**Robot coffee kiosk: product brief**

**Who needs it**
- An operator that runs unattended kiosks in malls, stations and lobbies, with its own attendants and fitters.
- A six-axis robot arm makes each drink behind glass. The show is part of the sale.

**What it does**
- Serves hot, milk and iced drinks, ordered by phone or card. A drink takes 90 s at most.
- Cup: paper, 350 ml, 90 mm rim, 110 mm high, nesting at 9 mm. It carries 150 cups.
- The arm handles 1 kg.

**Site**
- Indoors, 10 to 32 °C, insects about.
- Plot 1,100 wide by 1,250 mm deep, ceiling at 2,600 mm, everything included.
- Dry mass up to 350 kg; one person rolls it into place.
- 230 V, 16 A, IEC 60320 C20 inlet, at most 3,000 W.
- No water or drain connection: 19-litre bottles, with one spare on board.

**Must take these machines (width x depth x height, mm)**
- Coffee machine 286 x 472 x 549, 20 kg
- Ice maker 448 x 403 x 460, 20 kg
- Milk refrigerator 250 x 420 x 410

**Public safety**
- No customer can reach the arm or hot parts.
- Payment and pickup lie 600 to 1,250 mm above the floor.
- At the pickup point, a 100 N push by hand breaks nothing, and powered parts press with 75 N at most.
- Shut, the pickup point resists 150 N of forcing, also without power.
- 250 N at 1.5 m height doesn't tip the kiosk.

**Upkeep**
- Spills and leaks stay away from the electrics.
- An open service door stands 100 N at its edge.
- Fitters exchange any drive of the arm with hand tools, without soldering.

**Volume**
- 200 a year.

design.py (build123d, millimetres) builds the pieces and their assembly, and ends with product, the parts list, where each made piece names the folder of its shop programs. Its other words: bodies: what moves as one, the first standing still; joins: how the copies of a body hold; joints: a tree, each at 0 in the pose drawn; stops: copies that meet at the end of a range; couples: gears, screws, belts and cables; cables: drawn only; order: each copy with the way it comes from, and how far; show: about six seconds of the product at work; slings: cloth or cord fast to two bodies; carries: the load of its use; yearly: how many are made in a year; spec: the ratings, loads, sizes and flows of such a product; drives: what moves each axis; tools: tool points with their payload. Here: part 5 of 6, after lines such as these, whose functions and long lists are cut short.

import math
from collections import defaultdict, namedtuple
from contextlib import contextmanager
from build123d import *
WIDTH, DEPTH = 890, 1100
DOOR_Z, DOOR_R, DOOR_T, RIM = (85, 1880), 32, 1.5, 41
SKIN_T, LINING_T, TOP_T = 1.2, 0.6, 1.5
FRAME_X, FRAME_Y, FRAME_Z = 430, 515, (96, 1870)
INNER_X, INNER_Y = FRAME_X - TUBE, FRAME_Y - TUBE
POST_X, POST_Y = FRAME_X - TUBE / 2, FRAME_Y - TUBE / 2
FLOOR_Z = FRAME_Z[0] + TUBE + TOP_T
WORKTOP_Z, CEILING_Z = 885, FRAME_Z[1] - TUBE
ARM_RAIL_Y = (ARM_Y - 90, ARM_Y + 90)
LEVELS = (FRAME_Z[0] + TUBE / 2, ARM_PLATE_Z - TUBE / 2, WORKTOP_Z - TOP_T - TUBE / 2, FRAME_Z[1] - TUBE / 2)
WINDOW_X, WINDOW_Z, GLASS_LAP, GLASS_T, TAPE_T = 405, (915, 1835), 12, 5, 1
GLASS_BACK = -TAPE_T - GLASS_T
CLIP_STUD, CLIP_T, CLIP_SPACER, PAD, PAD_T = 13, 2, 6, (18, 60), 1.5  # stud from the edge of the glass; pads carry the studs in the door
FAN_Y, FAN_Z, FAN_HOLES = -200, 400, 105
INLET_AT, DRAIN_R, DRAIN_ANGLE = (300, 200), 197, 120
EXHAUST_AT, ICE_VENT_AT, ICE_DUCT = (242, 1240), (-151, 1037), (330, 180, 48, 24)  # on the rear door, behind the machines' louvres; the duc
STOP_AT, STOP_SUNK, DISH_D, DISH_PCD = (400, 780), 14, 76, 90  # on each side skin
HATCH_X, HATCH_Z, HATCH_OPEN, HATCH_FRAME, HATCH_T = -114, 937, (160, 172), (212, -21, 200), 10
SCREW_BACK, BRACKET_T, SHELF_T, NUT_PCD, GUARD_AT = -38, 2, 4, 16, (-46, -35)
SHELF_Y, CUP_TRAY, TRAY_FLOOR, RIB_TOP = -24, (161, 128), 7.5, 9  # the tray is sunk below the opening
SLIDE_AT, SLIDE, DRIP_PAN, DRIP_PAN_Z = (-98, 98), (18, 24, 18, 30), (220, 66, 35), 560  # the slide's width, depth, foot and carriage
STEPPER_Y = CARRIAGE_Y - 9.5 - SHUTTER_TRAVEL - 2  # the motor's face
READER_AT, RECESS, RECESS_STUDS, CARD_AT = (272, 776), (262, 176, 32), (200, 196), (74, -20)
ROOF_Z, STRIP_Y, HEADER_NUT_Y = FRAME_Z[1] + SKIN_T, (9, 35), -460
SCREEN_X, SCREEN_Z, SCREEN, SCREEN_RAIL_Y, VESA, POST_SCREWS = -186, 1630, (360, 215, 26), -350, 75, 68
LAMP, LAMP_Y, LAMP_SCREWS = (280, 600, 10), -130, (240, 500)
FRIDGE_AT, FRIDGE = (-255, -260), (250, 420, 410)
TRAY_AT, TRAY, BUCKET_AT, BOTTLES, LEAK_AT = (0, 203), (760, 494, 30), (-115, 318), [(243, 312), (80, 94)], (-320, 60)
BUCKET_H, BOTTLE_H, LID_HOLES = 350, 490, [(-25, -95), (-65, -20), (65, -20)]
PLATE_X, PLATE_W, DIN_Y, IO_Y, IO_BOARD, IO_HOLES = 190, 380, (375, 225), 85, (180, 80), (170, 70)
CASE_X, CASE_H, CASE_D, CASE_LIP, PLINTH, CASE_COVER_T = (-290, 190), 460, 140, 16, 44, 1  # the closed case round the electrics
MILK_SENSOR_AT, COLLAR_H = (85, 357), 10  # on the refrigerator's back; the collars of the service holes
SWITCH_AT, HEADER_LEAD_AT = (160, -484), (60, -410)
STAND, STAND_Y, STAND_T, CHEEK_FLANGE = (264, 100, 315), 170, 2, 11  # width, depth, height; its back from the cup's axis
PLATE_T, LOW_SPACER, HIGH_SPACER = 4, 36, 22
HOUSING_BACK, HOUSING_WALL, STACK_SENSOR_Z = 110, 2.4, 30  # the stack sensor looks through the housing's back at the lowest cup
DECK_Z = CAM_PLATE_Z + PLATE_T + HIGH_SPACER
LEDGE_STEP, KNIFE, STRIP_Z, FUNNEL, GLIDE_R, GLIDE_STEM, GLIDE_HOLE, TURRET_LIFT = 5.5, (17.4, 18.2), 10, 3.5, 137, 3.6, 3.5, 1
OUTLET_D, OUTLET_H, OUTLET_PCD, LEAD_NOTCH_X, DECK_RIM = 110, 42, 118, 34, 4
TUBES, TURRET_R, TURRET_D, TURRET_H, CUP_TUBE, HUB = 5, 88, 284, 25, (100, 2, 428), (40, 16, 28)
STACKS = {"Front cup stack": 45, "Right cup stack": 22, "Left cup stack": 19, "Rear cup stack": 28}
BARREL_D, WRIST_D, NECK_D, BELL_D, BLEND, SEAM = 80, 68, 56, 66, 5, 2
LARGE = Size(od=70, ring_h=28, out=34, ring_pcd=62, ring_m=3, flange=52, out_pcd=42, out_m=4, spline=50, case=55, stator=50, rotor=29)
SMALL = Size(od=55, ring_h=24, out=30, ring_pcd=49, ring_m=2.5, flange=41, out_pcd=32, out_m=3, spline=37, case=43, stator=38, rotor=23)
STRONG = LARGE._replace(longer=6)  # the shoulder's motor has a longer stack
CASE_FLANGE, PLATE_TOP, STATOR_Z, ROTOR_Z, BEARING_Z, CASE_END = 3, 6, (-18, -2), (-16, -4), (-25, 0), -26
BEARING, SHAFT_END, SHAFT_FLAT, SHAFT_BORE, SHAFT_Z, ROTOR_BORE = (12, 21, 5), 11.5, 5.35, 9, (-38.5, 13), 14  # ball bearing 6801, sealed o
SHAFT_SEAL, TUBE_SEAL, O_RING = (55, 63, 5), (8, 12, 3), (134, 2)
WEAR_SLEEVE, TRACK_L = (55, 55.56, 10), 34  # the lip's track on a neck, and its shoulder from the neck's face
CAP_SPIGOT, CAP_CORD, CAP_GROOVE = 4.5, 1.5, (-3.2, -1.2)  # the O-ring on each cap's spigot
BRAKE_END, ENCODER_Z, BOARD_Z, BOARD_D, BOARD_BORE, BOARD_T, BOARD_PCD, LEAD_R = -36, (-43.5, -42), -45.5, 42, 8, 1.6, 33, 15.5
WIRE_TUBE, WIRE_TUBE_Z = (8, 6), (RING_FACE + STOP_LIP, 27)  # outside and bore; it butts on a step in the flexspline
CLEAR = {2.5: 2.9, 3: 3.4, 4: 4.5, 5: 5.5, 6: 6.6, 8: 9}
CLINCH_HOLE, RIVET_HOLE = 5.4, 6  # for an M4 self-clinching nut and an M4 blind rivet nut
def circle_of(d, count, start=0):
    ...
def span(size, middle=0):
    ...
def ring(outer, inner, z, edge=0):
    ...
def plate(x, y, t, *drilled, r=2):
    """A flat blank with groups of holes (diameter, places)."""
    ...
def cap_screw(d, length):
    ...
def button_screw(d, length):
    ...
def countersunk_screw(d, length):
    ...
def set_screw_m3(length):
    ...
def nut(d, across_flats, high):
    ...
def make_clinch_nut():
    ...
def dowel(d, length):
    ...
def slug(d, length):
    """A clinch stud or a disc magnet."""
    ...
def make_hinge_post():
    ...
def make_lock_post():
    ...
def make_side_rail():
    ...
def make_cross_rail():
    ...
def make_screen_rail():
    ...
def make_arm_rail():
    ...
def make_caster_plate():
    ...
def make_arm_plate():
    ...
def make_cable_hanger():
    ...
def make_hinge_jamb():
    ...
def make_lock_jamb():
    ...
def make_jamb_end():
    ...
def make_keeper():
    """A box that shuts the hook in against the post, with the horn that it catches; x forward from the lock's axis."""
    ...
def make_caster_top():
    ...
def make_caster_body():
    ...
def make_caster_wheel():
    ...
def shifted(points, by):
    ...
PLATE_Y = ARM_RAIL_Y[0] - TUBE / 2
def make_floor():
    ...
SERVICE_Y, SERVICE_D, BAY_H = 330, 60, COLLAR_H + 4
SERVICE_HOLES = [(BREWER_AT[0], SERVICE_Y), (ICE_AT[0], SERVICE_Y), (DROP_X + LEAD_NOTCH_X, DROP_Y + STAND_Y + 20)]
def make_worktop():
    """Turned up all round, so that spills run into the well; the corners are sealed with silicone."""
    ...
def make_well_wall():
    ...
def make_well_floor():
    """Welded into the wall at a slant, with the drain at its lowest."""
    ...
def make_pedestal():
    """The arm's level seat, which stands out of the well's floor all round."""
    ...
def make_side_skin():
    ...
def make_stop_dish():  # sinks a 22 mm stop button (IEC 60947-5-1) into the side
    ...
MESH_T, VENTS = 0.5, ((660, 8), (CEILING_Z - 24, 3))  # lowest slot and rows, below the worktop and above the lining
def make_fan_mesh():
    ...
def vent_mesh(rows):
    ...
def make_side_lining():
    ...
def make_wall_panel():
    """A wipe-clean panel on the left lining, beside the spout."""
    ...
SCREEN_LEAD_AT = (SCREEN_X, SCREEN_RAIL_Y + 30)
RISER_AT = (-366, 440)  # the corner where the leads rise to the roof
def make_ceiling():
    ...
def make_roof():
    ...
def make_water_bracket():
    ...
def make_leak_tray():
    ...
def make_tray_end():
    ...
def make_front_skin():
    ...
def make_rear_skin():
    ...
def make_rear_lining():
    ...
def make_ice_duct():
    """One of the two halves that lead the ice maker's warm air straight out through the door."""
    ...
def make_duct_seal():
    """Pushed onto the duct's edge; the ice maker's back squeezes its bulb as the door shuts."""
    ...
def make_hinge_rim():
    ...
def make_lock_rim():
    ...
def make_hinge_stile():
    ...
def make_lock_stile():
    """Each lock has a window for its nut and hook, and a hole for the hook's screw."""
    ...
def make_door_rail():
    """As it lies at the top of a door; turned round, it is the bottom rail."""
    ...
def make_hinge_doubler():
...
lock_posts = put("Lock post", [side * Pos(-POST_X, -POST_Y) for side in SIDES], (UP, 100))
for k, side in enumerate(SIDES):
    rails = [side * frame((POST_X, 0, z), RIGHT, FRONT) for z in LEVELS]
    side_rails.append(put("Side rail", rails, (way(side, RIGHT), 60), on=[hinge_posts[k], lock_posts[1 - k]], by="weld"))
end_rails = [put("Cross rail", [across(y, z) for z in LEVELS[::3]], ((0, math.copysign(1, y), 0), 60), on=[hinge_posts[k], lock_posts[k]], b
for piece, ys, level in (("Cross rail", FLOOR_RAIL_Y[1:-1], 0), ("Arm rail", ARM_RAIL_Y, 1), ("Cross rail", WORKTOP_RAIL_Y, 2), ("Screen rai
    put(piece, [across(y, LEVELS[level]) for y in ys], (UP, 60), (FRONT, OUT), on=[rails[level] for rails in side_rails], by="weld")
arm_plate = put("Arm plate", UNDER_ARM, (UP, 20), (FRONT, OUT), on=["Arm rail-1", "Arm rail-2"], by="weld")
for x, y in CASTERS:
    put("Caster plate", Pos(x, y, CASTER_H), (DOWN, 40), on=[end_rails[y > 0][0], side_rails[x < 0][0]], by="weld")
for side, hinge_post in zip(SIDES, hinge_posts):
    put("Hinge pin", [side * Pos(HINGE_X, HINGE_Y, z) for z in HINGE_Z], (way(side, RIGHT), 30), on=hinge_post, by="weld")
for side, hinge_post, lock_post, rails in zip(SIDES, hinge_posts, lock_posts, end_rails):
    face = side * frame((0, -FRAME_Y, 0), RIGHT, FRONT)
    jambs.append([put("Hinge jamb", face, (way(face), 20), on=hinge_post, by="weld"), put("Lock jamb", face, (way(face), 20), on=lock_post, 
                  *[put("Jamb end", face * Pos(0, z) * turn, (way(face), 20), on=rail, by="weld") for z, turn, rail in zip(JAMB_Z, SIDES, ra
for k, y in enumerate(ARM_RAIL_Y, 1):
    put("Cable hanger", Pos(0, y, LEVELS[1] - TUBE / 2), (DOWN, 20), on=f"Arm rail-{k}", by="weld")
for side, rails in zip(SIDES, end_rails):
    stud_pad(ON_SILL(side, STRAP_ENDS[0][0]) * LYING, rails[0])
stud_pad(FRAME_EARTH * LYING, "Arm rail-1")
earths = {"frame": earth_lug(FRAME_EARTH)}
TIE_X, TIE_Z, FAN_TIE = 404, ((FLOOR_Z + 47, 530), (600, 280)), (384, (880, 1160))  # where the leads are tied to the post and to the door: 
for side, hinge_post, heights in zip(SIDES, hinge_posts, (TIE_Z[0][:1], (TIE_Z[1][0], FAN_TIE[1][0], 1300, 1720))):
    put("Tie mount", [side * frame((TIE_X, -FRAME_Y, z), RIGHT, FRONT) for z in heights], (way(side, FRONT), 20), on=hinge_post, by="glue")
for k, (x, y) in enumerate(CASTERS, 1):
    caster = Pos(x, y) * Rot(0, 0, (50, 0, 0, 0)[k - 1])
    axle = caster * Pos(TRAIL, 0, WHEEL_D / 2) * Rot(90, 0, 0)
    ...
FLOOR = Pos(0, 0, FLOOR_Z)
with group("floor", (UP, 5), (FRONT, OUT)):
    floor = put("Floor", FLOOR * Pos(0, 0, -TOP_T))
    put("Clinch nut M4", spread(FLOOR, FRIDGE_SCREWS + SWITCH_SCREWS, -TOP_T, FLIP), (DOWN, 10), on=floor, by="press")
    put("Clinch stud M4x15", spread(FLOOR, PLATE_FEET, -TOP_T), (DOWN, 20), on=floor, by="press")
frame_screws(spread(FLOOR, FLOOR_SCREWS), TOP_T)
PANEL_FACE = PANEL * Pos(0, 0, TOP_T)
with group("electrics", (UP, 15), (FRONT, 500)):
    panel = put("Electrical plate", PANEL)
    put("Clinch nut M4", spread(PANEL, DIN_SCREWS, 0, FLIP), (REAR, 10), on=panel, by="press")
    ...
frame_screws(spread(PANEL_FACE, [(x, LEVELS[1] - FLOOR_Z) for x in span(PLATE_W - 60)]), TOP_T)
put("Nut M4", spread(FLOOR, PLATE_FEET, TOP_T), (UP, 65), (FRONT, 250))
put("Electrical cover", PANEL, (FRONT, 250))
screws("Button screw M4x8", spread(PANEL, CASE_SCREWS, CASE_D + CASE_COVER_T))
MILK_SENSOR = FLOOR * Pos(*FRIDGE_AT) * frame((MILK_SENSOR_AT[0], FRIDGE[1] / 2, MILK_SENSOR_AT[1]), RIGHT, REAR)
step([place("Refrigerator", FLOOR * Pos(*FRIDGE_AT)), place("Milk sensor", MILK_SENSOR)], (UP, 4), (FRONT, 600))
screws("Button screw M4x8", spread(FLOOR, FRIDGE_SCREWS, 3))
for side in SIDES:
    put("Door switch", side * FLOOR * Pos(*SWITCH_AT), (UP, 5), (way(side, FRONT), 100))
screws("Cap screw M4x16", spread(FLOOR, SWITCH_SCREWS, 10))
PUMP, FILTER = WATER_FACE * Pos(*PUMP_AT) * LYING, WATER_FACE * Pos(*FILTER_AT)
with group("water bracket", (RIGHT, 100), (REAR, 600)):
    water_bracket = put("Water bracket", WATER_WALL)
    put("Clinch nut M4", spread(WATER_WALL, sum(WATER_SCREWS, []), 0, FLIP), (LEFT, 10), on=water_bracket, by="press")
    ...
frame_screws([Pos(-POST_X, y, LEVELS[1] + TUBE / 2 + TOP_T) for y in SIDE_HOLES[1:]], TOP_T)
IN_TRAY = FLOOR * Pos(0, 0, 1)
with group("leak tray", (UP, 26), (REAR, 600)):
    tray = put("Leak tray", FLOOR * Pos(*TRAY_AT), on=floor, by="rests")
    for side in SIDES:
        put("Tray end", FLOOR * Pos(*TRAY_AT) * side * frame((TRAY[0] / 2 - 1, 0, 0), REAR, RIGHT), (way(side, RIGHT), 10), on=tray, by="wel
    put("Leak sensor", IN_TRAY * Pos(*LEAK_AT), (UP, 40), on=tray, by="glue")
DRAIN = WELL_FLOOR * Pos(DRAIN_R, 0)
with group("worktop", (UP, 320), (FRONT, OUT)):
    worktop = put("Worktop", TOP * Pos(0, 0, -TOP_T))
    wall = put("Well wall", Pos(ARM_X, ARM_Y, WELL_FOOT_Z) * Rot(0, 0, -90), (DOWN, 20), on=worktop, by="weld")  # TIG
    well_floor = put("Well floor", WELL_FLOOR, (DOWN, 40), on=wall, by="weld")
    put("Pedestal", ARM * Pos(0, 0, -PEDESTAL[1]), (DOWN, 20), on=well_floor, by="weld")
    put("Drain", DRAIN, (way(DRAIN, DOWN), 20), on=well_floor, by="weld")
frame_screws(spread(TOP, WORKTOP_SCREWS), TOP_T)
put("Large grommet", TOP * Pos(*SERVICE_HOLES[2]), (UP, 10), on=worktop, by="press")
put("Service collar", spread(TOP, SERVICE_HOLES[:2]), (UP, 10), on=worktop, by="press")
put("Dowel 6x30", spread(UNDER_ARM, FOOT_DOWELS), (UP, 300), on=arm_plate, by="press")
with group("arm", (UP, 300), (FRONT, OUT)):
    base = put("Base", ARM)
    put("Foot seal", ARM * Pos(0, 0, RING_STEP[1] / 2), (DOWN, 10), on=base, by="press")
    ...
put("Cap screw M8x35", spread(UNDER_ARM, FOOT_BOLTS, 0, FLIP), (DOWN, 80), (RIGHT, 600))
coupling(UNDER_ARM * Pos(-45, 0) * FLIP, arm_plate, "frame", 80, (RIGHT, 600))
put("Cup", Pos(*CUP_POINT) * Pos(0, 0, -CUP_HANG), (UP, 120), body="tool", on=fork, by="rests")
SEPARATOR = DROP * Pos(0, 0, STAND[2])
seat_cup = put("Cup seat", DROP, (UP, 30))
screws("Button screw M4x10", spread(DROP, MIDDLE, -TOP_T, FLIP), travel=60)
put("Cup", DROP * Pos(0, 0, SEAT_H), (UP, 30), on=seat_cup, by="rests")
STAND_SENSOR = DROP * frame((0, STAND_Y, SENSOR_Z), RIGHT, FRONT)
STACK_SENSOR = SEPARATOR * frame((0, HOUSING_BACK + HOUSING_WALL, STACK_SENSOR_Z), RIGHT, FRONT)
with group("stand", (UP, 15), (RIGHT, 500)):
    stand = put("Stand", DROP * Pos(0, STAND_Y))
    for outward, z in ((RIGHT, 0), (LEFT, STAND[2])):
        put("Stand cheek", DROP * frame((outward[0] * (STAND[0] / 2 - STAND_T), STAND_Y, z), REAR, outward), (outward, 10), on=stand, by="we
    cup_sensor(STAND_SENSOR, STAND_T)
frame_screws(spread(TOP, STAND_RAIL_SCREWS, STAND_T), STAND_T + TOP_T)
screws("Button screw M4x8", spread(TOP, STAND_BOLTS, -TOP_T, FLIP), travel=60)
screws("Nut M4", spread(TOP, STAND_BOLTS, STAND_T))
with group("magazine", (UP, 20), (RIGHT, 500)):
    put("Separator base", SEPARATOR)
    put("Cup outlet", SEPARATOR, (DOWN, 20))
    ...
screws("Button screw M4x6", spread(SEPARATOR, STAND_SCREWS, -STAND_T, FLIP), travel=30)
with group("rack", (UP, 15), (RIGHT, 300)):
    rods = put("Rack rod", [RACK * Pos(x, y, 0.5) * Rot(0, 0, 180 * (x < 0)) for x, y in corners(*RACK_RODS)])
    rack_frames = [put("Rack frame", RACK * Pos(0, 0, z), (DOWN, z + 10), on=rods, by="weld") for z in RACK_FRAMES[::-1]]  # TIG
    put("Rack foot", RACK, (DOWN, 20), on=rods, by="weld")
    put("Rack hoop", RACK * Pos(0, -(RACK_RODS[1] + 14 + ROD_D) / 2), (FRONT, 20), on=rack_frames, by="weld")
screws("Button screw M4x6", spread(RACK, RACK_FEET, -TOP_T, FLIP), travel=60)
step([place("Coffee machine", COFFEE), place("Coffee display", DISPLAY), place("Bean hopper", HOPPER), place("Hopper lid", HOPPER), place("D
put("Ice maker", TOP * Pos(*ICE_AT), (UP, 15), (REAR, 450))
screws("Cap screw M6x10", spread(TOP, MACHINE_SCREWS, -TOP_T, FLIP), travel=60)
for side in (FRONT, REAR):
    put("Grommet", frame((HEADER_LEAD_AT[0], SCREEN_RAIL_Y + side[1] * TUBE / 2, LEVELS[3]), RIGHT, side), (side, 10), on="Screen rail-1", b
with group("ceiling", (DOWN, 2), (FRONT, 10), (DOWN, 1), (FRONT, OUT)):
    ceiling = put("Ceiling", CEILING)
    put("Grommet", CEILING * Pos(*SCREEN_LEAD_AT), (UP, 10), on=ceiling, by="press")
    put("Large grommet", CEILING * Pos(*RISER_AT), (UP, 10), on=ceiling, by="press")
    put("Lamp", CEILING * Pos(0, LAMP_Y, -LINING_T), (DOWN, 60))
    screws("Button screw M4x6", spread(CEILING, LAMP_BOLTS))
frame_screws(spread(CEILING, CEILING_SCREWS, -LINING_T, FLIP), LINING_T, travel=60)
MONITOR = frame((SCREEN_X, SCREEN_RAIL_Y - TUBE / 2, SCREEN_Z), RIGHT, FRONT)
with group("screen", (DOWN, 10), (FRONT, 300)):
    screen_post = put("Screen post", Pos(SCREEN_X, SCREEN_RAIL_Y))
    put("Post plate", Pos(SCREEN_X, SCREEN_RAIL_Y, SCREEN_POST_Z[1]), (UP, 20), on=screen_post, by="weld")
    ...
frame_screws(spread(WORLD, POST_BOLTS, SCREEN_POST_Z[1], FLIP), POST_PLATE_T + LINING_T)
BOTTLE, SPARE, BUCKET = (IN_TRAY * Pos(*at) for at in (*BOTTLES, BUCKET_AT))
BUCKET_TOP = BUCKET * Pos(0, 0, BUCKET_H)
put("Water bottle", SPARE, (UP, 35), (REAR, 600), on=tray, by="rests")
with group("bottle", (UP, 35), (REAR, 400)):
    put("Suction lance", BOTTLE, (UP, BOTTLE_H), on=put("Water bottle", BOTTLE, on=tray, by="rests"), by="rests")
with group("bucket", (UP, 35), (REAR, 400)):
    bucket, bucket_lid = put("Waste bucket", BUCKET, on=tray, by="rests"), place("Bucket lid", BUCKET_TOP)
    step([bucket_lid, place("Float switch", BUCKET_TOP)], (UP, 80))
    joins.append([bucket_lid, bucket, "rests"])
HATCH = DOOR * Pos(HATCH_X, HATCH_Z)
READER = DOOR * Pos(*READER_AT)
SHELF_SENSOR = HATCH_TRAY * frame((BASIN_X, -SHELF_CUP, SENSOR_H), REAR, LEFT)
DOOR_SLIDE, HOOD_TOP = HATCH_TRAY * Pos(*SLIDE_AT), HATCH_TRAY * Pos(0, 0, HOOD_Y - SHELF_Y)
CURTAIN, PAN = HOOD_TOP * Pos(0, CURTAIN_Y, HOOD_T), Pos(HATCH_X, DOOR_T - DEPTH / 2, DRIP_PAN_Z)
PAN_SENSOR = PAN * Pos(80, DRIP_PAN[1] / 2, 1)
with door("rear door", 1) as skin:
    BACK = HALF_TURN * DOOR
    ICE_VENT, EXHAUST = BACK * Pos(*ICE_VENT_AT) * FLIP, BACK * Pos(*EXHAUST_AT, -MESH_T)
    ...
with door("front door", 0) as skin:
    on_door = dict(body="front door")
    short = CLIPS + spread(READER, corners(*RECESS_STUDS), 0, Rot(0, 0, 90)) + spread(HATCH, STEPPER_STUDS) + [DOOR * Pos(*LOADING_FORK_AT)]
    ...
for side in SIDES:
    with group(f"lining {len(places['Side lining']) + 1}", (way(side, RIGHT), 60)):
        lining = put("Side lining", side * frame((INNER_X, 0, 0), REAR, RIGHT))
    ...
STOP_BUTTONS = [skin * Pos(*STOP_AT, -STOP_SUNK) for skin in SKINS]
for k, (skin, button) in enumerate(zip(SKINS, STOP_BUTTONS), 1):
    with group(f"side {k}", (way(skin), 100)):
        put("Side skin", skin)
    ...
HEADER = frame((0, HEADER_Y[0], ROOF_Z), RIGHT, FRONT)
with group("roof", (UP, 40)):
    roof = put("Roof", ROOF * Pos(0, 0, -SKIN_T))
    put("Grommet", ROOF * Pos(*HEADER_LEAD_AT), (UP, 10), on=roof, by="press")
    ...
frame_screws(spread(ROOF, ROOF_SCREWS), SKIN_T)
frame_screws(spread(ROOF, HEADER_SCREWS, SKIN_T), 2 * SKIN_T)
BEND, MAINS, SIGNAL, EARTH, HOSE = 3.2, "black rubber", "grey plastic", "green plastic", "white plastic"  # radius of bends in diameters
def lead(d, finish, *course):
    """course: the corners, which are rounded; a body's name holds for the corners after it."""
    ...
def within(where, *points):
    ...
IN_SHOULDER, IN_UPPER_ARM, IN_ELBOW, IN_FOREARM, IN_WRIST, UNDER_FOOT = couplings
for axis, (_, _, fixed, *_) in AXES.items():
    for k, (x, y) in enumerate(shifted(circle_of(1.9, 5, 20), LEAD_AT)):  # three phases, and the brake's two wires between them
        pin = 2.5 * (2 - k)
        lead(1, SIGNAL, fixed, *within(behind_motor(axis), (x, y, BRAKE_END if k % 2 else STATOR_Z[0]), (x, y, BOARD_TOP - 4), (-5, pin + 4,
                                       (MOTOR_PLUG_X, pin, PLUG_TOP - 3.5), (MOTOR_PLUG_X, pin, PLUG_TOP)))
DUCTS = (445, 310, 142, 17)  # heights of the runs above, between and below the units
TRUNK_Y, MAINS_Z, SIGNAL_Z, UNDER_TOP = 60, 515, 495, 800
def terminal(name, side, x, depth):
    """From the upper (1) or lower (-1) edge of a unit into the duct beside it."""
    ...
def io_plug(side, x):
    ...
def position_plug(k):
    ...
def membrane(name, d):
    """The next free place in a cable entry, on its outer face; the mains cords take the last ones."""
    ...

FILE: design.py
def out_behind(start, d=4):
    """Along the duct to the left, and out through the case's back."""
    (x, _, z), (_, y, duct) = membrane("Rear entry", d), start[-1]
    y = min(y, PLATE_Y - 36)
    return [*start, (x, y, duct), (x, y, z), (x, PLATE_Y + 65, z)]


def out_in_front(start, d=4):
    """Along the duct to the right, down beside the units, and out through the plinth."""
    (x, _, z), (_, y, duct), margin = membrane("Front entry", d), start[-1], PLATE_X + CASE_X[1] - 10
    return [*start, *[(margin, y, duct), (margin, y, z)] * (duct > z + 1), (x, y, z), (x, -INNER_Y - 15, z)]


def trunk(start, x, z, d=4):
    """On beside the refrigerator to the rear."""
    return [*out_behind(start, d), (x, ARM_RAIL_Y[1] - 40, z), (x, TRUNK_Y, z)]


def rising(course, x, y, z=WORKTOP_Z, level=UNDER_TOP):
    return [*course, (*course[-1][:2], level), (x, y, level), (x, y, z)]


drive_plug = within(PANEL_FACE, (-IO_BOARD[0] / 2 - 0.5, IO_Y, 14), (-IO_BOARD[0] / 2 - 25, IO_Y, 14))
for d, finish, start, end in (
        (5, MAINS, terminal("Leakage breaker", -1, 150, 20), terminal("Terminal block", -1, 110, 20)),
        (5, MAINS, terminal("Terminal block", -1, 85, 12), terminal("Arm supply", 1, 85, 12)),
        (5, MAINS, terminal("Terminal block", -1, 55, 12), terminal("Control supply", 1, 18, 12)),
        (7, MAINS, terminal("Terminal block", -1, 62, 26), terminal("Mains contactor", 1, -140, 26)),
        (3, SIGNAL, terminal("Safety relay", -1, 12, 50), terminal("Mains contactor", 1, -158, 46)),
        (4, SIGNAL, terminal("Safety relay", -1, -104, 84), [*io_plug(1, -70), *within(PANEL_FACE, (-126, DUCTS[2], 84), (-126, DUCTS[1], 84))]),
        (4, MAINS, terminal("Arm supply", 1, 100, 44), terminal("Arm breaker", 1, 2, 44)),
        (4, MAINS, terminal("Arm breaker", 1, -7, 14), terminal("Contactor", -1, -7, 14)),
        (4, MAINS, terminal("Contactor", -1, -85, 44), terminal("Brake chopper", 1, -45, 44)),
        (4, MAINS, terminal("Contactor", 1, -25, 42), terminal("Contactor", 1, -75, 42)),
        (3, SIGNAL, terminal("Safety relay", -1, -117, 30), terminal("Contactor", -1, -35, 30)),
        (3, SIGNAL, terminal("Safety relay", -1, -105, 22), terminal("Contactor", -1, -65, 22)),
        (3, SIGNAL, terminal("Safety relay", -1, 14, 62), terminal("Safety relay", -1, -111, 62)),
        (4, SIGNAL, terminal("Safety relay", -1, 26, 40), [*drive_plug, *within(PANEL_FACE, (-180, IO_Y, 40), (-180, DUCTS[1], 40))]),
        (3, SIGNAL, terminal("Control supply", 1, 44, 80), terminal("Safety relay", -1, 20, 80)),
        (3, SIGNAL, terminal("Control supply", 1, 36, 56), terminal("Router", -1, -148, 56)),
        (3, SIGNAL, terminal("Control supply", -1, 40, 60), terminal("Computer", -1, -70, 60)),
        (4, SIGNAL, terminal("Control supply", -1, 20, 30), io_plug(1, -48)),
        (4, SIGNAL, terminal("Router", -1, -134, 30), terminal("Computer", 1, -100, 30)),
        (3, SIGNAL, terminal("Computer", -1, -100, 40), io_plug(1, -32)),
        (3, SIGNAL, terminal("Safety relay", -1, -111, 100), [*position_plug(2), *within(PANEL_FACE, (61, DUCTS[2] + 4, 60), (61, DUCTS[1], 100))])):
    lead(d, finish, *start, *end[::-1])
start = terminal("Terminal block", -1, 120, 28)
lead(3, EARTH, *start, *within(PANEL_FACE, (EARTH_AT[0] + 45, DUCTS[1], 28)), *earths["plate"])
course = out_behind(terminal("Terminal block", -1, 70, 38), 3)
lead(3, EARTH, *course, (*course[-1][:2], LEVELS[1]), *earths["frame"])
for d, start, y in ((5, terminal("Brake chopper", 1, -25, 60), -1), (3, terminal("Computer", 1, -110, 70), 2)):  # 48 V and CAN to the arm's foot
    socket, course = Vector(UNDER_FOOT[0][1]) + Vector(0, y), out_behind(start, d)
    lead(d, MAINS, *course, (-122, socket.Y, course[-1][2]), (-122, socket.Y, socket.Z), socket)

# ---- to the machines, sensors and lights
(BREWER_X, _), (ICE_X, _), DROP_HOLE = SERVICE_HOLES
BAY_Z = WORKTOP_Z + BAY_H
lead(7, MAINS, *rising(trunk(terminal("Mains contactor", -1, -158, 36), -120, MAINS_Z, 7), BREWER_X - 16, SERVICE_Y + 2, BAY_Z))
lead(7, MAINS, *rising(trunk(terminal("Mains contactor", -1, -142, 46), -90, MAINS_Z, 7), ICE_X - 12, SERVICE_Y + 2, BAY_Z))
lead(7, MAINS, *trunk(terminal("Terminal block", 1, 95, 28), -110, MAINS_Z, 7), (-200, TRUNK_Y, MAINS_Z), (-200, FRIDGE_AT[1] + FRIDGE[1] / 2, MAINS_Z))
lead(4, SIGNAL, *trunk(io_plug(1, 70), -112, SIGNAL_Z)[:-1], (-112, 10, SIGNAL_Z), *within(MILK_SENSOR, (0, 0, 60), (0, 0, 10)))
lead(4, SIGNAL, *rising(trunk(terminal("Computer", 1, -70, 90), -115, SIGNAL_Z), BREWER_X + 14, SERVICE_Y, BAY_Z, UNDER_TOP + 10))
lead(4, SIGNAL, *rising(trunk(terminal("Computer", 1, -80, 50), -70, SIGNAL_Z), ICE_X - 4, SERVICE_Y + 14, BAY_Z, UNDER_TOP + 10))
for k, button in enumerate(STOP_BUTTONS):
    lead(4, SIGNAL, *trunk(terminal("Safety relay", 1, 26, 70 - 10 * k), -75 - 20 * k, SIGNAL_Z), (-75 - 20 * k, TRUNK_Y, STOP_AT[1] - 40), *[(-300, TRUNK_Y, STOP_AT[1])] * k, *within(button, (0, 0, -110), (0, 0, -45)))
course = out_in_front(terminal("Safety relay", 1, 14, 80))
lead(4, SIGNAL, *course, *within(FLOOR, (SWITCH_AT[0] + 55, course[-1][1], 12), (SWITCH_AT[0] + 23, course[-1][1], 12)))
ABOVE = 680  # clear of the bucket and the bottles when they are lifted out


def overhead(start, x):
    return [*trunk(start, x, SIGNAL_Z), (x, TRUNK_Y, ABOVE)]


lead(4, SIGNAL, *overhead(terminal("Safety relay", 1, 20, 90), -65), (-370, 464, ABOVE), *within(FLOOR, (-370, 464, 8), (-SWITCH_AT[0] - 23, 464, 8)))
lead(4, SIGNAL, *trunk(io_plug(1, -14), -122, SIGNAL_Z), *within(PUMP, (-24, 108, 200), (0, 100, 40), (0, 60, 40)))
for x, lane, end in ((-24, -62, within(BOTTLE, (0, 14, BOTTLE_H + 55), (0, 14, BOTTLE_H + 15))), (-20, -68, within(BUCKET_TOP, (0, 0, ABOVE - FLOOR_Z - BUCKET_H), (0, 0, 9)))):
    lead(3, SIGNAL, *overhead(io_plug(-1, x), lane), *end)
lead(3, SIGNAL, *trunk(io_plug(-1, -16), -118, SIGNAL_Z), *within(IN_TRAY, (-118, TRUNK_Y, 60), (*LEAK_AT, 60), (*LEAK_AT, 10)))
FAN_X = FRAME_X - 12
lead(4, SIGNAL, *trunk(io_plug(1, 26), -105, SIGNAL_Z), (-105, TRUNK_Y, FAN_Z), (-FAN_X, TRUNK_Y, FAN_Z), (-FAN_X, -FAN_Y - 60, FAN_Z))
course = out_behind(io_plug(1, 30))
lead(4, SIGNAL, *course, (FAN_X, *course[-1][1:]), (FAN_X, course[-1][1], FAN_Z + 60))


def through_worktop(start, k, z):
    return rising(trunk(start, -60 - 4 * k, SIGNAL_Z), *shifted(circle_of(10, 6, 180), DROP_HOLE)[k], WORKTOP_Z + z, UNDER_TOP + 5 * k)


def through_notch(x, z):
    return within(SEPARATOR, (x, STAND_Y + 20, -20), (x, STAND_Y + 20, z), (x, TURRET_R, z))


lead(4, SIGNAL, *through_worktop(io_plug(1, 45), 0, 20), *within(STAND_SENSOR, (0, 0, -50), (0, 0, -24)))
MOTOR_LEAD_Z = PLATE_T + 1.6  # on the separator's base, under the stack sensor's beam
for k, (x, motor, under) in enumerate(((-50, DRIVE * Pos(0, 0, -PLATE_T), [(LEAD_NOTCH_X + 3, TURRET_R), (LEAD_NOTCH_X + 3, 40), (64, 30)]), (-38, SEPARATOR * TURRET_MOTOR * Pos(0, 0, DECK_Z), [(LEAD_NOTCH_X - 3, TURRET_R)]))):
    course = [*through_worktop(io_plug(-1, x), 1 + k, 200), *through_notch(under[0][0], DECK_Z - 7), *within(SEPARATOR, *[(*at, MOTOR_LEAD_Z) for at in under])]
    for side, finish, tag in zip((-1, 1), ("red plastic", "black plastic"), within(motor, *[(64, *at) for at in MOTOR_TAGS])):
        lead(1.4, finish, *[Vector(at) + Vector(1, 1, 0) * 0.7 * side for at in course], (*tag[:2], point(SEPARATOR, 0, 0, MOTOR_LEAD_Z)[2]), tag)
HALL_Z, ((HOME_X, HOME_Y), (INDEX_X, INDEX_Y)) = DECK_Z - 1.6, HALL_AT
lead(3, SIGNAL, *through_worktop(position_plug(0), 3, 200), *through_notch(LEAD_NOTCH_X + 3, HALL_Z), *within(SEPARATOR, (50, 70, HALL_Z), (50, 50, HALL_Z), (HOME_X, HOME_Y + 13, HALL_Z)))
lead(3, SIGNAL, *through_worktop(position_plug(1), 4, 200), *within(SEPARATOR, (LEAD_NOTCH_X - 10, INDEX_Y, 0), (LEAD_NOTCH_X - 10, INDEX_Y, HALL_Z), (INDEX_X + 5.5, INDEX_Y, HALL_Z)))
lead(4, SIGNAL, *through_worktop(io_plug(1, 40), 5, 200), *through_notch(0, STACK_SENSOR_Z)[:-1], point(STACK_SENSOR, 0, 0, -24))
LOFT_Z = LEVELS[3]


def riser(start, k):
    """Up behind the rear left post and through the ceiling."""
    x, y, z = RISER_AT[0] + 8 * k - 4, FRAME_Y + 6, CEILING_Z - 65 - 8 * k
    foot = rising(trunk(start, -85 - 10 * k, SIGNAL_Z), x + 40, y, level=UNDER_TOP + 20 + 6 * k)[:-1]
    return [*foot, (6 * k - POST_X, *foot[-1][1:]), (6 * k - POST_X, y, z), (x, y, z), (x, RISER_AT[1], z), (x, RISER_AT[1], LOFT_Z)]


lead(4, SIGNAL, *riser(terminal("Computer", 1, -90, 80), 0), (*SCREEN_LEAD_AT, LOFT_Z), (*SCREEN_LEAD_AT, POST_LEAD_Z), (SCREEN_X, SCREEN_RAIL_Y, POST_LEAD_Z),
     (SCREEN_X, SCREEN_RAIL_Y, SCREEN_Z), point(MONITOR, 0, 0, POST_PLATE_T))
lead(4, SIGNAL, *riser(io_plug(1, 13), 1), (0, LAMP_Y + 3, LOFT_Z), (0, LAMP_Y + 3, CEILING_Z - LINING_T))
lead(4, SIGNAL, (0, LAMP_Y - 3, CEILING_Z - LINING_T), (0, LAMP_Y - 3, LOFT_Z), (HEADER_LEAD_AT[0], SCREEN_RAIL_Y + 60, LOFT_Z), (*HEADER_LEAD_AT, LOFT_Z), (*HEADER_LEAD_AT, ROOF_Z + sum(STRIP_Y) / 2),
     point(HEADER, HEADER_LEAD_AT[0], sum(STRIP_Y) / 2, -SKIN_T - 8))


# ---- across the hinges: tied to the post and to the door, with a belly between that gives 28 mm where the open door asks for 13
def loop(k, d, x, heights=None):
    (on_post, on_door), mount = heights or TIE_Z[k], 4 + d / 2
    onward, post_y, door_y = math.copysign(30, on_door - on_post), -FRAME_Y - mount, DOOR_T - DEPTH / 2 + mount
    return [*within(SIDES[k], (x - 60, post_y, on_post - onward), (x, post_y, on_post - onward), (x, post_y, on_post + onward), (x - 65, post_y - 8, (on_post + on_door) / 2)),
            ("front door", "rear door")[k], *within(SIDES[k], (x, door_y, on_door - onward), (x, door_y, on_door + onward + (x - TIE_X + 20) * onward / 20))]


def to_door(start, d, lane):
    course = out_in_front(start, d)
    return [*course[:-1], (course[-1][0], -FRAME_Y - 4 - d / 2, course[-1][2]), *loop(0, d, TIE_X - 19 + 4.4 * lane)[1:]]


def left_of_hatch(x, z):
    """Between the skin and the stepper, and up beside the left rail."""
    return within(HATCH, (40, z - HATCH_Z, -9), (x, z - HATCH_Z, -9), (x, z + 60 - HATCH_Z, -38))


SLIDE_PLUG = within(DOOR_SLIDE, (0, -SLIDE[1] / 2 - 22, 10), (0, -SLIDE[1] / 2, 10))
lead(3, EARTH, *to_door(terminal("Terminal block", -1, 100, 34), 3, 0), *earths["front door"])
for lane, (d, start, end) in enumerate((
        (3, io_plug(-1, -12), [point(PAN_SENSOR, 60, 0, 45), *within(PAN_SENSOR, (0, 0, 45), (0, 0, 10))]),
        (4, io_plug(-1, 18), within(HATCH, (80, 615 - HATCH_Z, SCREW_BACK), (50, STEPPER_Y - 30, SCREW_BACK), (21, STEPPER_Y - 30, SCREW_BACK))),
        (4, terminal("Safety relay", 1, -105, 84), [*left_of_hatch(-128, 622), point(HATCH, -128, SHELF_Y + 10, -38), *SLIDE_PLUG]),
        (3, io_plug(-1, 70), [*left_of_hatch(-122, 628), *within(HATCH, (-122, 0, -38), (-95, 0, -38)), *within(CURTAIN, (-95, 19, 4), (-60, 19, 4), (-60, 7, 4))]),
        (4, io_plug(-1, 46), [*within(HATCH, (130, 650 - HATCH_Z, -40), (130, -40, -40)), *within(SHELF_SENSOR, (0, 0, -62), (0, 0, -32))]),
        (4, terminal("Safety relay", 1, -111, 100), within(HATCH, (76, 660 - HATCH_Z, -62), (76, -140, -62), (GUARD_AT[0], -90, -68), (GUARD_AT[0], SHELF_Y - 13, -68), (GUARD_AT[0], SHELF_Y - 13, GUARD_AT[1] - 15))),
        (4, terminal("Computer", -1, -80, 90), within(READER * Pos(*CARD_AT), (0, -100, -34), (0, -34, -34)))), 1):
    lead(d, SIGNAL, *to_door(start, d, lane), *end)
lead(3, SIGNAL, "front door", *within(DOOR_SLIDE, (-5, -SLIDE[1] / 2, 5), (-5, -SLIDE[1] / 2 - 24, 5)),  # the end switch in the feed of the shutter's brake
     *within(HATCH, (-116, SHELF_Y + 5, -46), (-116, STEPPER_Y - 55, -46), (-45, STEPPER_Y - 55, SCREW_BACK), (-20, STEPPER_Y - 55, SCREW_BACK)))
for d, finish, start, x, end in ((8, MAINS, trunk(terminal("Leakage breaker", 1, 150, 40), -100, MAINS_Z, 8), TIE_X - 6, within(BACK, (INLET_AT[0] + 40, INLET_AT[1], -80), (*INLET_AT, -80), (*INLET_AT, -26))),
                                 (3, EARTH, trunk(terminal("Terminal block", 1, 115, 34), -80, MAINS_Z, 3), TIE_X + 6, [point(BACK, TIE_X + 6, DOOR_EARTH_AT[1][1], -6), *earths["rear door"]])):
    lead(d, finish, *start, (*start[-1][:2], ABOVE), (60 - x, 440, ABOVE), *loop(1, d, x), *end)
course, x = trunk(io_plug(1, 34), -100, SIGNAL_Z), FAN_TIE[0] + 9
lead(4, SIGNAL, *rising(course, 60 - x, FRAME_Y + 6, level=UNDER_TOP - 10)[:-1], *loop(1, 4, x, FAN_TIE[1])[:-1], *within(BACK, (x, EXHAUST_AT[1], -7), (EXHAUST_AT[0] + 60, EXHAUST_AT[1], -7)))

# ---- water, milk and waste
HOSE_D = 6.35
PUMP_IN, PUMP_OUT = (within(PUMP, (x, -50, 130), (x, -50, 92)) for x in span(36))
FILTER_IN, FILTER_OUT = within(FILTER, *[(x, 48, FILTER_AXIS) for x in span(40)])
lead(HOSE_D, HOSE, *within(BOTTLE, (0, -10, BOTTLE_H + 15), (0, -10, BOTTLE_H + 70)), (*PUMP_IN[0][:2], ABOVE + 20), *PUMP_IN)  # the other bottle is the spare
lead(HOSE_D, HOSE, *rising(PUMP_OUT[::-1], *FILTER_IN, level=620))
for k, x in enumerate((BREWER_X, ICE_X + 10)):  # a tee on the filter's head
    lead(HOSE_D, HOSE, *rising([(FILTER_OUT[0], FILTER_OUT[1] + 7 * k - 3.5, FILTER_OUT[2])], x, SERVICE_Y + 15, BAY_Z, 720 + 40 * k))
# The milk's 6 mm hose runs in a closed-cell sleeve, and the coffee machine rinses it after each drink.
lead(16, MAINS, *rising([(FRIDGE_AT[0] - 45, -72, FLOOR_Z + FRIDGE[2])], BREWER_X, SERVICE_Y - 16, BAY_Z, 745))
WELL_IN, *DRAINS_IN = (point(BUCKET_TOP, *at, -10) for at in LID_HOLES)
for inlet, x in zip(DRAINS_IN, (BREWER_X, ICE_X + 6)):  # rinse water and melt water
    lead(10, HOSE, inlet, (*inlet[:2], 690), (x, SERVICE_Y + 1, 780), (x, SERVICE_Y + 1, BAY_Z))
lead(14, HOSE, *within(DRAIN, (0, 0, -34), (0, 0, -79)), (*WELL_IN[:2], WELL_IN[2] + 44), WELL_IN)


def copies(piece, shape):
    return [where * shape for where in places[piece]]


if __name__ == "__main__":
    assembly = Compound(children=[
        *copies("Hinge post", make_hinge_post()),  # Hinge post
        *copies("Lock post", make_lock_post()),  # Lock post
        *copies("Side rail", make_side_rail()),  # Side rail
        *copies("Cross rail", make_cross_rail()),  # Cross rail
        *copies("Screen rail", make_screen_rail()),  # Screen rail
        *copies("Arm rail", make_arm_rail()),  # Arm rail
        *copies("Caster plate", make_caster_plate()),  # Caster plate
        *copies("Arm plate", make_arm_plate()),  # Arm plate
        *copies("Cable hanger", make_cable_hanger()),  # Cable hanger
        *copies("Hinge jamb", make_hinge_jamb()),  # Hinge jamb
        *copies("Lock jamb", make_lock_jamb()),  # Lock jamb
        *copies("Jamb end", make_jamb_end()),  # Jamb end
        *copies("Keeper", make_keeper()),  # Keeper
        *copies("Floor", make_floor()),  # Floor
        *copies("Electrical plate", make_electrical_plate()),  # Electrical plate
        *copies("Electrical cover", make_electrical_cover()),  # Electrical cover
        *copies("Side skin", make_side_skin()),  # Side skin
        *copies("Roof", make_roof()),  # Roof
        *copies("Front skin", make_front_skin()),  # Front skin
        *copies("Rear skin", make_rear_skin()),  # Rear skin
        *copies("Hinge rim", make_hinge_rim()),  # Hinge rim
        *copies("Lock rim", make_lock_rim()),  # Lock rim
        *copies("Hinge stile", make_hinge_stile()),  # Hinge stile
        *copies("Lock stile", make_lock_stile()),  # Lock stile
        *copies("Door rail", make_door_rail()),  # Door rail
        *copies("Hinge doubler", make_hinge_doubler()),  # Hinge doubler
        *copies("Ice duct", make_ice_duct()),  # Ice duct
        *copies("Header face", make_header_face()),  # Header face
        *copies("Header back", make_header_back()),  # Header back
        *copies("Header band", make_header_band()),  # Header band
        *copies("Stud pad", make_stud_pad()),  # Stud pad
        *copies("Worktop", make_worktop()),  # Worktop
        *copies("Well wall", make_well_wall()),  # Well wall
        *copies("Well floor", make_well_floor()),  # Well floor
        *copies("Pedestal", make_pedestal()),  # Pedestal
        *copies("Leak tray", make_leak_tray()),  # Leak tray
        *copies("Tray end", make_tray_end()),  # Tray end
        *copies("Water bracket", make_water_bracket()),  # Water bracket
        *copies("Hatch shelf", make_hatch_shelf()),  # Hatch shelf
        *copies("Drip pan", make_drip_pan()),  # Drip pan
        *copies("Loading fork", make_loading_fork()),  # Loading fork
        *copies("Shutter carriage", make_shutter_carriage()),  # Shutter carriage
        *copies("Stepper bracket", make_stepper_bracket()),  # Stepper bracket
        *copies("Lock hook", make_lock_hook()),  # Lock hook
        *copies("Rack foot", make_rack_foot()),  # Rack foot
        *copies("Rack rod", make_rack_rod()),  # Rack rod
        *copies("Rack frame", make_rack_frame()),  # Rack frame
        *copies("Rack hoop", make_rack_hoop()),  # Rack hoop
        *copies("Side lining", make_side_lining()),  # Side lining
        *copies("Wall panel", make_wall_panel()),  # Wall panel

        *copies("Ceiling", make_ceiling()),  # Ceiling
        *copies("Rear lining", make_rear_lining()),  # Rear lining
        *copies("Stand", make_stand()),  # Stand
        *copies("Stand cheek", make_stand_cheek()),  # Stand cheek
        *copies("Screen post", make_screen_post()),  # Screen post
        *copies("Post plate", make_post_plate()),  # Post plate
        *copies("Screen plate", make_screen_plate()),  # Screen plate
        *copies("Hatch frame", make_hatch_frame()),  # Hatch frame
        *copies("Sign heart", make_sign_heart()),  # Sign heart
        *copies("Shutter", make_shutter()),  # Shutter
        *copies("Hood wall", make_hood_wall()),  # Hood wall
        *copies("Hood roof", make_hood_roof()),  # Hood roof
        *copies("Inner door", make_inner_door()),  # Inner door
        *copies("Cup tube", make_cup_tube()),  # Cup tube
        *copies("Turret ring", make_turret_ring()),  # Turret ring
        *copies("Turret lid", make_turret_lid()),  # Turret lid
        *copies("Light strip", make_light_strip()),  # Light strip
        *copies("Sign cup", make_sign_cup()),  # Sign cup
        *copies("Sign rim", make_sign_rim()),  # Sign rim
        *copies("Sign lid", make_sign_lid()),  # Sign lid
        *copies("Sign back", make_sign_back()),  # Sign back
        *copies("Shutter rail", make_shutter_rail()),  # Shutter rail
        *copies("Ring gear", make_ring_gear()),  # Ring gear
        *copies("Cup seat", make_cup_seat()),  # Cup seat
        *copies("Cup tray", make_cup_tray()),  # Cup tray
        *copies("Reader recess", make_reader_recess()),  # Reader recess
        *copies("Stop dish", make_stop_dish()),  # Stop dish
        *copies("Glazing clip", make_glazing_clip()),  # Glazing clip
        *copies("Glazing angle", make_glazing_angle()),  # Glazing angle
        *copies("Setting block", make_setting_block()),  # Setting block
        *copies("Cup outlet", make_cup_outlet()),  # Cup outlet
        *copies("Turret base", make_turret_base()),  # Turret base
        *copies("Separator base", make_separator_base()),  # Separator base
        *copies("Cam plate", make_cam_plate()),  # Cam plate
        *copies("Deck", make_deck()),  # Deck
        *copies("Separator housing", make_separator_housing()),  # Separator housing
        *copies("Cup cam", make_cup_cam()),  # Cup cam
        *copies("Drive pinion", make_drive_pinion()),  # Drive pinion
        *copies("Turret hub", make_turret_hub()),  # Turret hub
        *copies("Large motor case", make_large_motor_case()),  # Large motor case
        *copies("Shoulder motor case", make_shoulder_motor_case()),  # Shoulder motor case
        *copies("Small motor case", make_small_motor_case()),  # Small motor case
        *copies("Large front plate", make_large_front_plate()),  # Large front plate
        *copies("Small front plate", make_small_front_plate()),  # Small front plate
        *copies("Fork clamp", make_fork_clamp()),  # Fork clamp
        *copies("Cup fork", make_cup_fork()),  # Cup fork
        *copies("Rotor shaft", make_rotor_shaft()),  # Rotor shaft
        *copies("Shoulder rotor shaft", make_shoulder_rotor_shaft()),  # Shoulder rotor shaft
        *copies("Wire tube", make_wire_tube()),  # Wire tube
        *copies("Shoulder wire tube", make_shoulder_wire_tube()),  # Shoulder wire tube
        *copies("Base", make_base()),  # Base
        *copies("Shoulder", make_shoulder()),  # Shoulder
        *copies("Elbow", make_elbow()),  # Elbow
        *copies("Tool flange", make_tool_flange()),  # Tool flange
        *copies("Upper arm", make_upper_arm()),  # Upper arm
        *copies("Forearm", make_forearm()),  # Forearm
        *copies("Wrist", make_wrist()),  # Wrist
        *copies("Shoulder cap", make_shoulder_cap()),  # Shoulder cap
        *copies("Elbow cap", make_elbow_cap()),  # Elbow cap
        *copies("Wrist cap", make_wrist_cap()),  # Wrist cap
        *copies("Upper arm cover", make_upper_arm_cover()),  # Upper arm cover
        *copies("Forearm cover", make_forearm_cover()),  # Forearm cover
        *copies("Neck", make_neck()),  # Neck
        *copies("Visor", make_visor()),  # Visor
        *copies("Head", make_head()),  # Head
        *copies("Crest", make_crest()),  # Crest
        *copies("Driver board", make_driver_board()),  # Driver board
        *copies("IO board", make_io_board()),  # IO board
        *copies("Large circular spline", circular_spline(LARGE)),  # Large circular spline
        *copies("Large flexspline", flexspline(LARGE)),  # Large flexspline
        *copies("Large wave generator", wave_generator(LARGE)),  # Large wave generator
        *copies("Small circular spline", circular_spline(SMALL)),  # Small circular spline
        *copies("Small flexspline", flexspline(SMALL)),  # Small flexspline
        *copies("Small wave generator", wave_generator(SMALL)),  # Small wave generator
        *copies("Flange circular spline", circular_spline(SMALL)),  # Flange circular spline
        *copies("Flange flexspline", flexspline(SMALL)),  # Flange flexspline
        *copies("Flange wave generator", wave_generator(SMALL)),  # Flange wave generator
        *copies("Shoulder stator", ring(STRONG.stator, STRONG.rotor + 1, reaching(STATOR_Z, STRONG), 0.3)),  # Shoulder stator
        *copies("Shoulder rotor", ring(STRONG.rotor, ROTOR_BORE, reaching(ROTOR_Z, STRONG), 0.3)),  # Shoulder rotor
        *copies("Large stator", ring(LARGE.stator, LARGE.rotor + 1, reaching(STATOR_Z, LARGE), 0.3)),  # Large stator
        *copies("Large rotor", ring(LARGE.rotor, ROTOR_BORE, reaching(ROTOR_Z, LARGE), 0.3)),  # Large rotor
        *copies("Small stator", ring(SMALL.stator, SMALL.rotor + 1, reaching(STATOR_Z, SMALL), 0.3)),  # Small stator
        *copies("Small rotor", ring(SMALL.rotor, ROTOR_BORE, reaching(ROTOR_Z, SMALL), 0.3)),  # Small rotor
        *copies("Bearing inner ring", ring(14.9, BEARING[0], (0, BEARING[2]), 0.3)),  # Bearing inner ring
        *copies("Bearing outer ring", ring(BEARING[1], 15.2, (0, BEARING[2]), 0.3)),  # Bearing outer ring
        *copies("Brake", make_brake()),  # Brake
        *copies("Brake disc", make_brake_disc()),  # Brake disc
        *copies("Motor encoder ring", make_motor_encoder_ring()),  # Motor encoder ring
        *copies("Output encoder ring", make_output_encoder_ring()),  # Output encoder ring
        *copies("Encoder head", make_encoder_head()),  # Encoder head
        *copies("Board spacer", ring(5, 2.7, (0, BRAKE_END - ENCODER_Z[1]))),  # Board spacer
        *copies("Head spacer", ring(5, 2.7, (0, ENCODER_Z[0] - BOARD_Z))),  # Head spacer
        *copies("Large face seal", face_seal(LARGE.od, BARREL_D - 0.5)),  # Large face seal
        *copies("Small face seal", face_seal(48, WRIST_D - 2)),  # Small face seal
        *copies("Shaft seal", make_shaft_seal()),  # Shaft seal
        *copies("Wear sleeve", ring(WEAR_SLEEVE[1], WEAR_SLEEVE[0], (0, WEAR_SLEEVE[2]))),  # Wear sleeve
        *copies("Tube seal", make_tube_seal()),  # Tube seal
        *copies("Tube bush", ring(SHAFT_BORE, WIRE_TUBE[0] + 0.02, (0, 5))),  # Tube bush
        *copies("Bus coupling", make_bus_coupling()),  # Bus coupling
        *copies("Foot seal", o_ring(*O_RING)),  # Foot seal
        *copies("Shoulder cap seal", o_ring(77, CAP_CORD)),  # Shoulder cap seal
        *copies("Elbow cap seal", o_ring(65, CAP_CORD)),  # Elbow cap seal
        *copies("Wrist cap seal", o_ring(53, CAP_CORD)),  # Wrist cap seal
        *copies("Upper arm seal", cover_seal(upper_arm_track)),  # Upper arm seal
        *copies("Forearm seal", cover_seal(forearm_track)),  # Forearm seal
        *copies("Caster top", make_caster_top()),  # Caster top
        *copies("Caster body", make_caster_body()),  # Caster body
        *copies("Caster wheel", make_caster_wheel()),  # Caster wheel
        *copies("Hinge pin", make_hinge_pin()),  # Hinge pin
        *copies("Hinge socket", make_hinge_socket()),  # Hinge socket
        *copies("Lock barrel", make_lock_barrel()),  # Lock barrel
        *copies("Front lock core", make_front_lock_core()),  # Front lock core
        *copies("Rear lock core", make_rear_lock_core()),  # Rear lock core
        *copies("Door seal", make_door_seal()),  # Door seal
        *copies("Duct seal", make_duct_seal()),  # Duct seal
        *copies("Door buffer", make_door_buffer()),  # Door buffer
        *copies("Door strap", make_door_strap()),  # Door strap
        *copies("Strap washer", ring(12, 4.3, (0, 1))),  # Strap washer
        *copies("Rivet nut", ring(RIVET_HOLE, 4, (-10, 0))),  # Rivet nut
        *copies("Lock nut", nut(16, 19, 3)),  # Lock nut
        *copies("Window", make_window()),  # Window
        *copies("Glazing tape", make_glazing_tape()),  # Glazing tape
        *copies("Stud spacer", ring(10, CLEAR[4], (0, -GLASS_BACK - PAD_T))),  # Stud spacer
        *copies("Clip pad", make_clip_pad()),  # Clip pad
        *copies("Glass sleeve", ring(7, 3.2, (0, GLASS_T - 0.5))),  # Glass sleeve
        *copies("Stepper", make_stepper()),  # Stepper
        *copies("Lead screw", make_lead_screw()),  # Lead screw
        *copies("Lead nut", make_lead_nut()),  # Lead nut
        *copies("Door slide", make_door_slide()),  # Door slide
        *copies("Slide carriage", make_slide_carriage()),  # Slide carriage
        *copies("Photo sensor", make_photo_sensor()),  # Photo sensor
        *copies("Hand curtain", make_hand_curtain()),  # Hand curtain
        *copies("Sensor nut", nut(12, 17, 4)),  # Sensor nut
        *copies("Shutter switch", guard_part(30, 18)),  # Shutter switch
        *copies("Shutter tag", guard_part(18, 8)),  # Shutter tag
        *copies("Hall switch", make_hall_switch()),  # Hall switch
        *copies("Home magnet", slug(3, 2)),  # Home magnet
        *copies("Index magnet", slug(6, 3)),  # Index magnet
        *copies("Card reader", make_card_reader()),  # Card reader
        *copies("Mains inlet", make_mains_inlet()),  # Mains inlet
        *copies("Light bar", make_light_bar()),  # Light bar
        *copies("Mounting tape", make_mounting_tape()),  # Mounting tape
        *copies("Screen", make_screen()),  # Screen
        *copies("Lamp", make_lamp()),  # Lamp
        *copies("Coffee machine", make_coffee_machine()),  # Coffee machine
        *copies("Coffee display", make_coffee_display()),  # Coffee display
        *copies("Bean hopper", make_bean_hopper()),  # Bean hopper
        *copies("Hopper lid", make_hopper_lid()),  # Hopper lid
        *copies("Drip tray", make_drip_tray()),  # Drip tray
        *copies("Ice maker", make_ice_maker()),  # Ice maker
        *copies("Refrigerator", make_refrigerator()),  # Refrigerator
        *copies("Milk sensor", make_milk_sensor()),  # Milk sensor
        *copies("Water pump", make_water_pump()),  # Water pump
        *copies("Water filter", make_water_filter()),  # Water filter
        *copies("Filter head", make_filter_head()),  # Filter head
        *copies("Water bottle", make_water_bottle()),  # Water bottle
        *copies("Suction lance", make_suction_lance()),  # Suction lance
        *copies("Waste bucket", make_waste_bucket()),  # Waste bucket
        *copies("Bucket lid", make_bucket_lid()),  # Bucket lid
        *copies("Float switch", make_float_switch()),  # Float switch
        *copies("Leak sensor", make_leak_sensor()),  # Leak sensor
        *copies("Drain", make_drain()),  # Drain
        *copies("Fan", make_fan()),  # Fan
        *copies("Fan mesh", make_fan_mesh()),  # Fan mesh
        *copies("Low vent mesh", vent_mesh(VENTS[0][1])),  # Low vent mesh
        *copies("High vent mesh", vent_mesh(VENTS[1][1])),  # High vent mesh
        *copies("Ice vent mesh", plate(span(304), span(156), MESH_T, r=8)),  # Ice vent mesh
        *copies("Door switch", make_door_switch()),  # Door switch
        *copies("Switch magnet", make_switch_magnet()),  # Switch magnet
        *copies("Stop button", make_stop_button()),  # Stop button
        *copies("Stop button nut", nut(22, 28, 6)),  # Stop button nut
        *copies("Earth lug", make_earth_lug()),  # Earth lug
        *copies("Earth lock washer", ring(8, 4.3, (0, 0.5))),  # Earth lock washer
        *copies("Grommet", grommet(14)),  # Grommet
        *copies("Large grommet", grommet(24)),  # Large grommet
        *copies("Service collar", grommet(SERVICE_D, COLLAR_H)),  # Service collar
        *copies("Rear entry", cable_entry("Rear entry")),  # Rear entry
        *copies("Front entry", cable_entry("Front entry")),  # Front entry
        *copies("Tie mount", make_tie_mount()),  # Tie mount
        *copies("DIN rail", make_din_rail()),  # DIN rail
        *copies("Leakage breaker", din_unit("Leakage breaker")),  # Leakage breaker
        *copies("Terminal block", din_unit("Terminal block")),  # Terminal block
        *copies("Safety relay", din_unit("Safety relay")),  # Safety relay
        *copies("Contactor", din_unit("Contactor")),  # Contactor
        *copies("Mains contactor", din_unit("Mains contactor")),  # Mains contactor
        *copies("Router", din_unit("Router")),  # Router
        *copies("Arm supply", din_unit("Arm supply")),  # Arm supply
        *copies("Arm breaker", din_unit("Arm breaker")),  # Arm breaker
        *copies("Brake chopper", din_unit("Brake chopper")),  # Brake chopper
        *copies("Control supply", din_unit("Control supply")),  # Control supply
        *copies("Computer", din_unit("Computer")),  # Computer
        *copies("Board standoff", ring(4.2, 3, (0, 10))),  # Board standoff
        *copies("Cam gearmotor", worm_gearmotor()),  # Cam gearmotor
        *copies("Cam motor shaft", gearmotor_shaft()),  # Cam motor shaft
        *copies("Turret gearmotor", worm_gearmotor()),  # Turret gearmotor
        *copies("Turret motor shaft", gearmotor_shaft()),  # Turret motor shaft
        *copies("Low spacer", ring(8, CLEAR[4], (0, LOW_SPACER))),  # Low spacer
        *copies("High spacer", ring(8, CLEAR[4], (0, HIGH_SPACER))),  # High spacer
        *copies("Thrust washer", ring(18, 6.2, (0, TURRET_LIFT))),  # Thrust washer
        *copies("Glide", make_glide()),  # Glide
        *copies("Cup", cups(1)),  # Cup
        *copies("Front cup stack", cups(STACKS["Front cup stack"])),  # Front cup stack
        *copies("Right cup stack", cups(STACKS["Right cup stack"])),  # Right cup stack
        *copies("Left cup stack", cups(STACKS["Left cup stack"])),  # Left cup stack
        *copies("Rear cup stack", cups(STACKS["Rear cup stack"])),  # Rear cup stack
        *copies("Set screw", set_screw_m3(6)),  # Set screw
        *copies("Port plug", set_screw_m3(4)),  # Port plug
        *copies("Nut M4", nut(4, 7, 3.2)),  # Nut M4
        *copies("Nut M6", nut(6, 10, 5.2)),  # Nut M6
        *copies("Knurled nut", make_knurled_nut()),  # Knurled nut
        *copies("Clinch nut M4", make_clinch_nut()),  # Clinch nut M4
        *copies("Clinch stud M4x8", slug(4, 8)),  # Clinch stud M4x8
        *copies("Clinch stud M4x15", slug(4, 15)),  # Clinch stud M4x15
        *copies("Clinch stud M4x25", slug(4, 25)),  # Clinch stud M4x25
        *copies("Dowel 3x8", dowel(3, 8)),  # Dowel 3x8
        *copies("Dowel 4x30", dowel(4, 30)),  # Dowel 4x30
        *copies("Dowel 6x30", dowel(6, 30)),  # Dowel 6x30
        *copies("Cap screw M2.5x25", cap_screw(2.5, 25)),  # Cap screw M2.5x25
        *copies("Cap screw M2.5x30", cap_screw(2.5, 30)),  # Cap screw M2.5x30
        *copies("Cap screw M3x12", cap_screw(3, 12)),  # Cap screw M3x12
        *copies("Cap screw M3x20", cap_screw(3, 20)),  # Cap screw M3x20
        *copies("Cap screw M3x30", cap_screw(3, 30)),  # Cap screw M3x30
        *copies("Cap screw M3x35", cap_screw(3, 35)),  # Cap screw M3x35
        *copies("Cap screw M4x12", cap_screw(4, 12)),  # Cap screw M4x12
        *copies("Cap screw M4x16", cap_screw(4, 16)),  # Cap screw M4x16
        *copies("Cap screw M4x20", cap_screw(4, 20)),  # Cap screw M4x20
        *copies("Cap screw M4x70", cap_screw(4, 70)),  # Cap screw M4x70
        *copies("Cap screw M5x45", cap_screw(5, 45)),  # Cap screw M5x45
        *copies("Cap screw M6x10", cap_screw(6, 10)),  # Cap screw M6x10
        *copies("Cap screw M6x16", cap_screw(6, 16)),  # Cap screw M6x16
        *copies("Cap screw M8x35", cap_screw(8, 35)),  # Cap screw M8x35
        *copies("Button screw M2.5x8", button_screw(2.5, 8)),  # Button screw M2.5x8
        *copies("Button screw M3x6", button_screw(3, 6)),  # Button screw M3x6
        *copies("Button screw M3x8", button_screw(3, 8)),  # Button screw M3x8
        *copies("Button screw M3x10", button_screw(3, 10)),  # Button screw M3x10
        *copies("Button screw M3x12", button_screw(3, 12)),  # Button screw M3x12
        *copies("Button screw M4x6", button_screw(4, 6)),  # Button screw M4x6
        *copies("Button screw M4x8", button_screw(4, 8)),  # Button screw M4x8
        *copies("Button screw M4x10", button_screw(4, 10)),  # Button screw M4x10
        *copies("Button screw M4x12", button_screw(4, 12)),  # Button screw M4x12
        *copies("Countersunk screw M3x8", countersunk_screw(3, 8)),  # Countersunk screw M3x8
        *copies("Countersunk screw M4x10", countersunk_screw(4, 10)),  # Countersunk screw M4x10
    ])
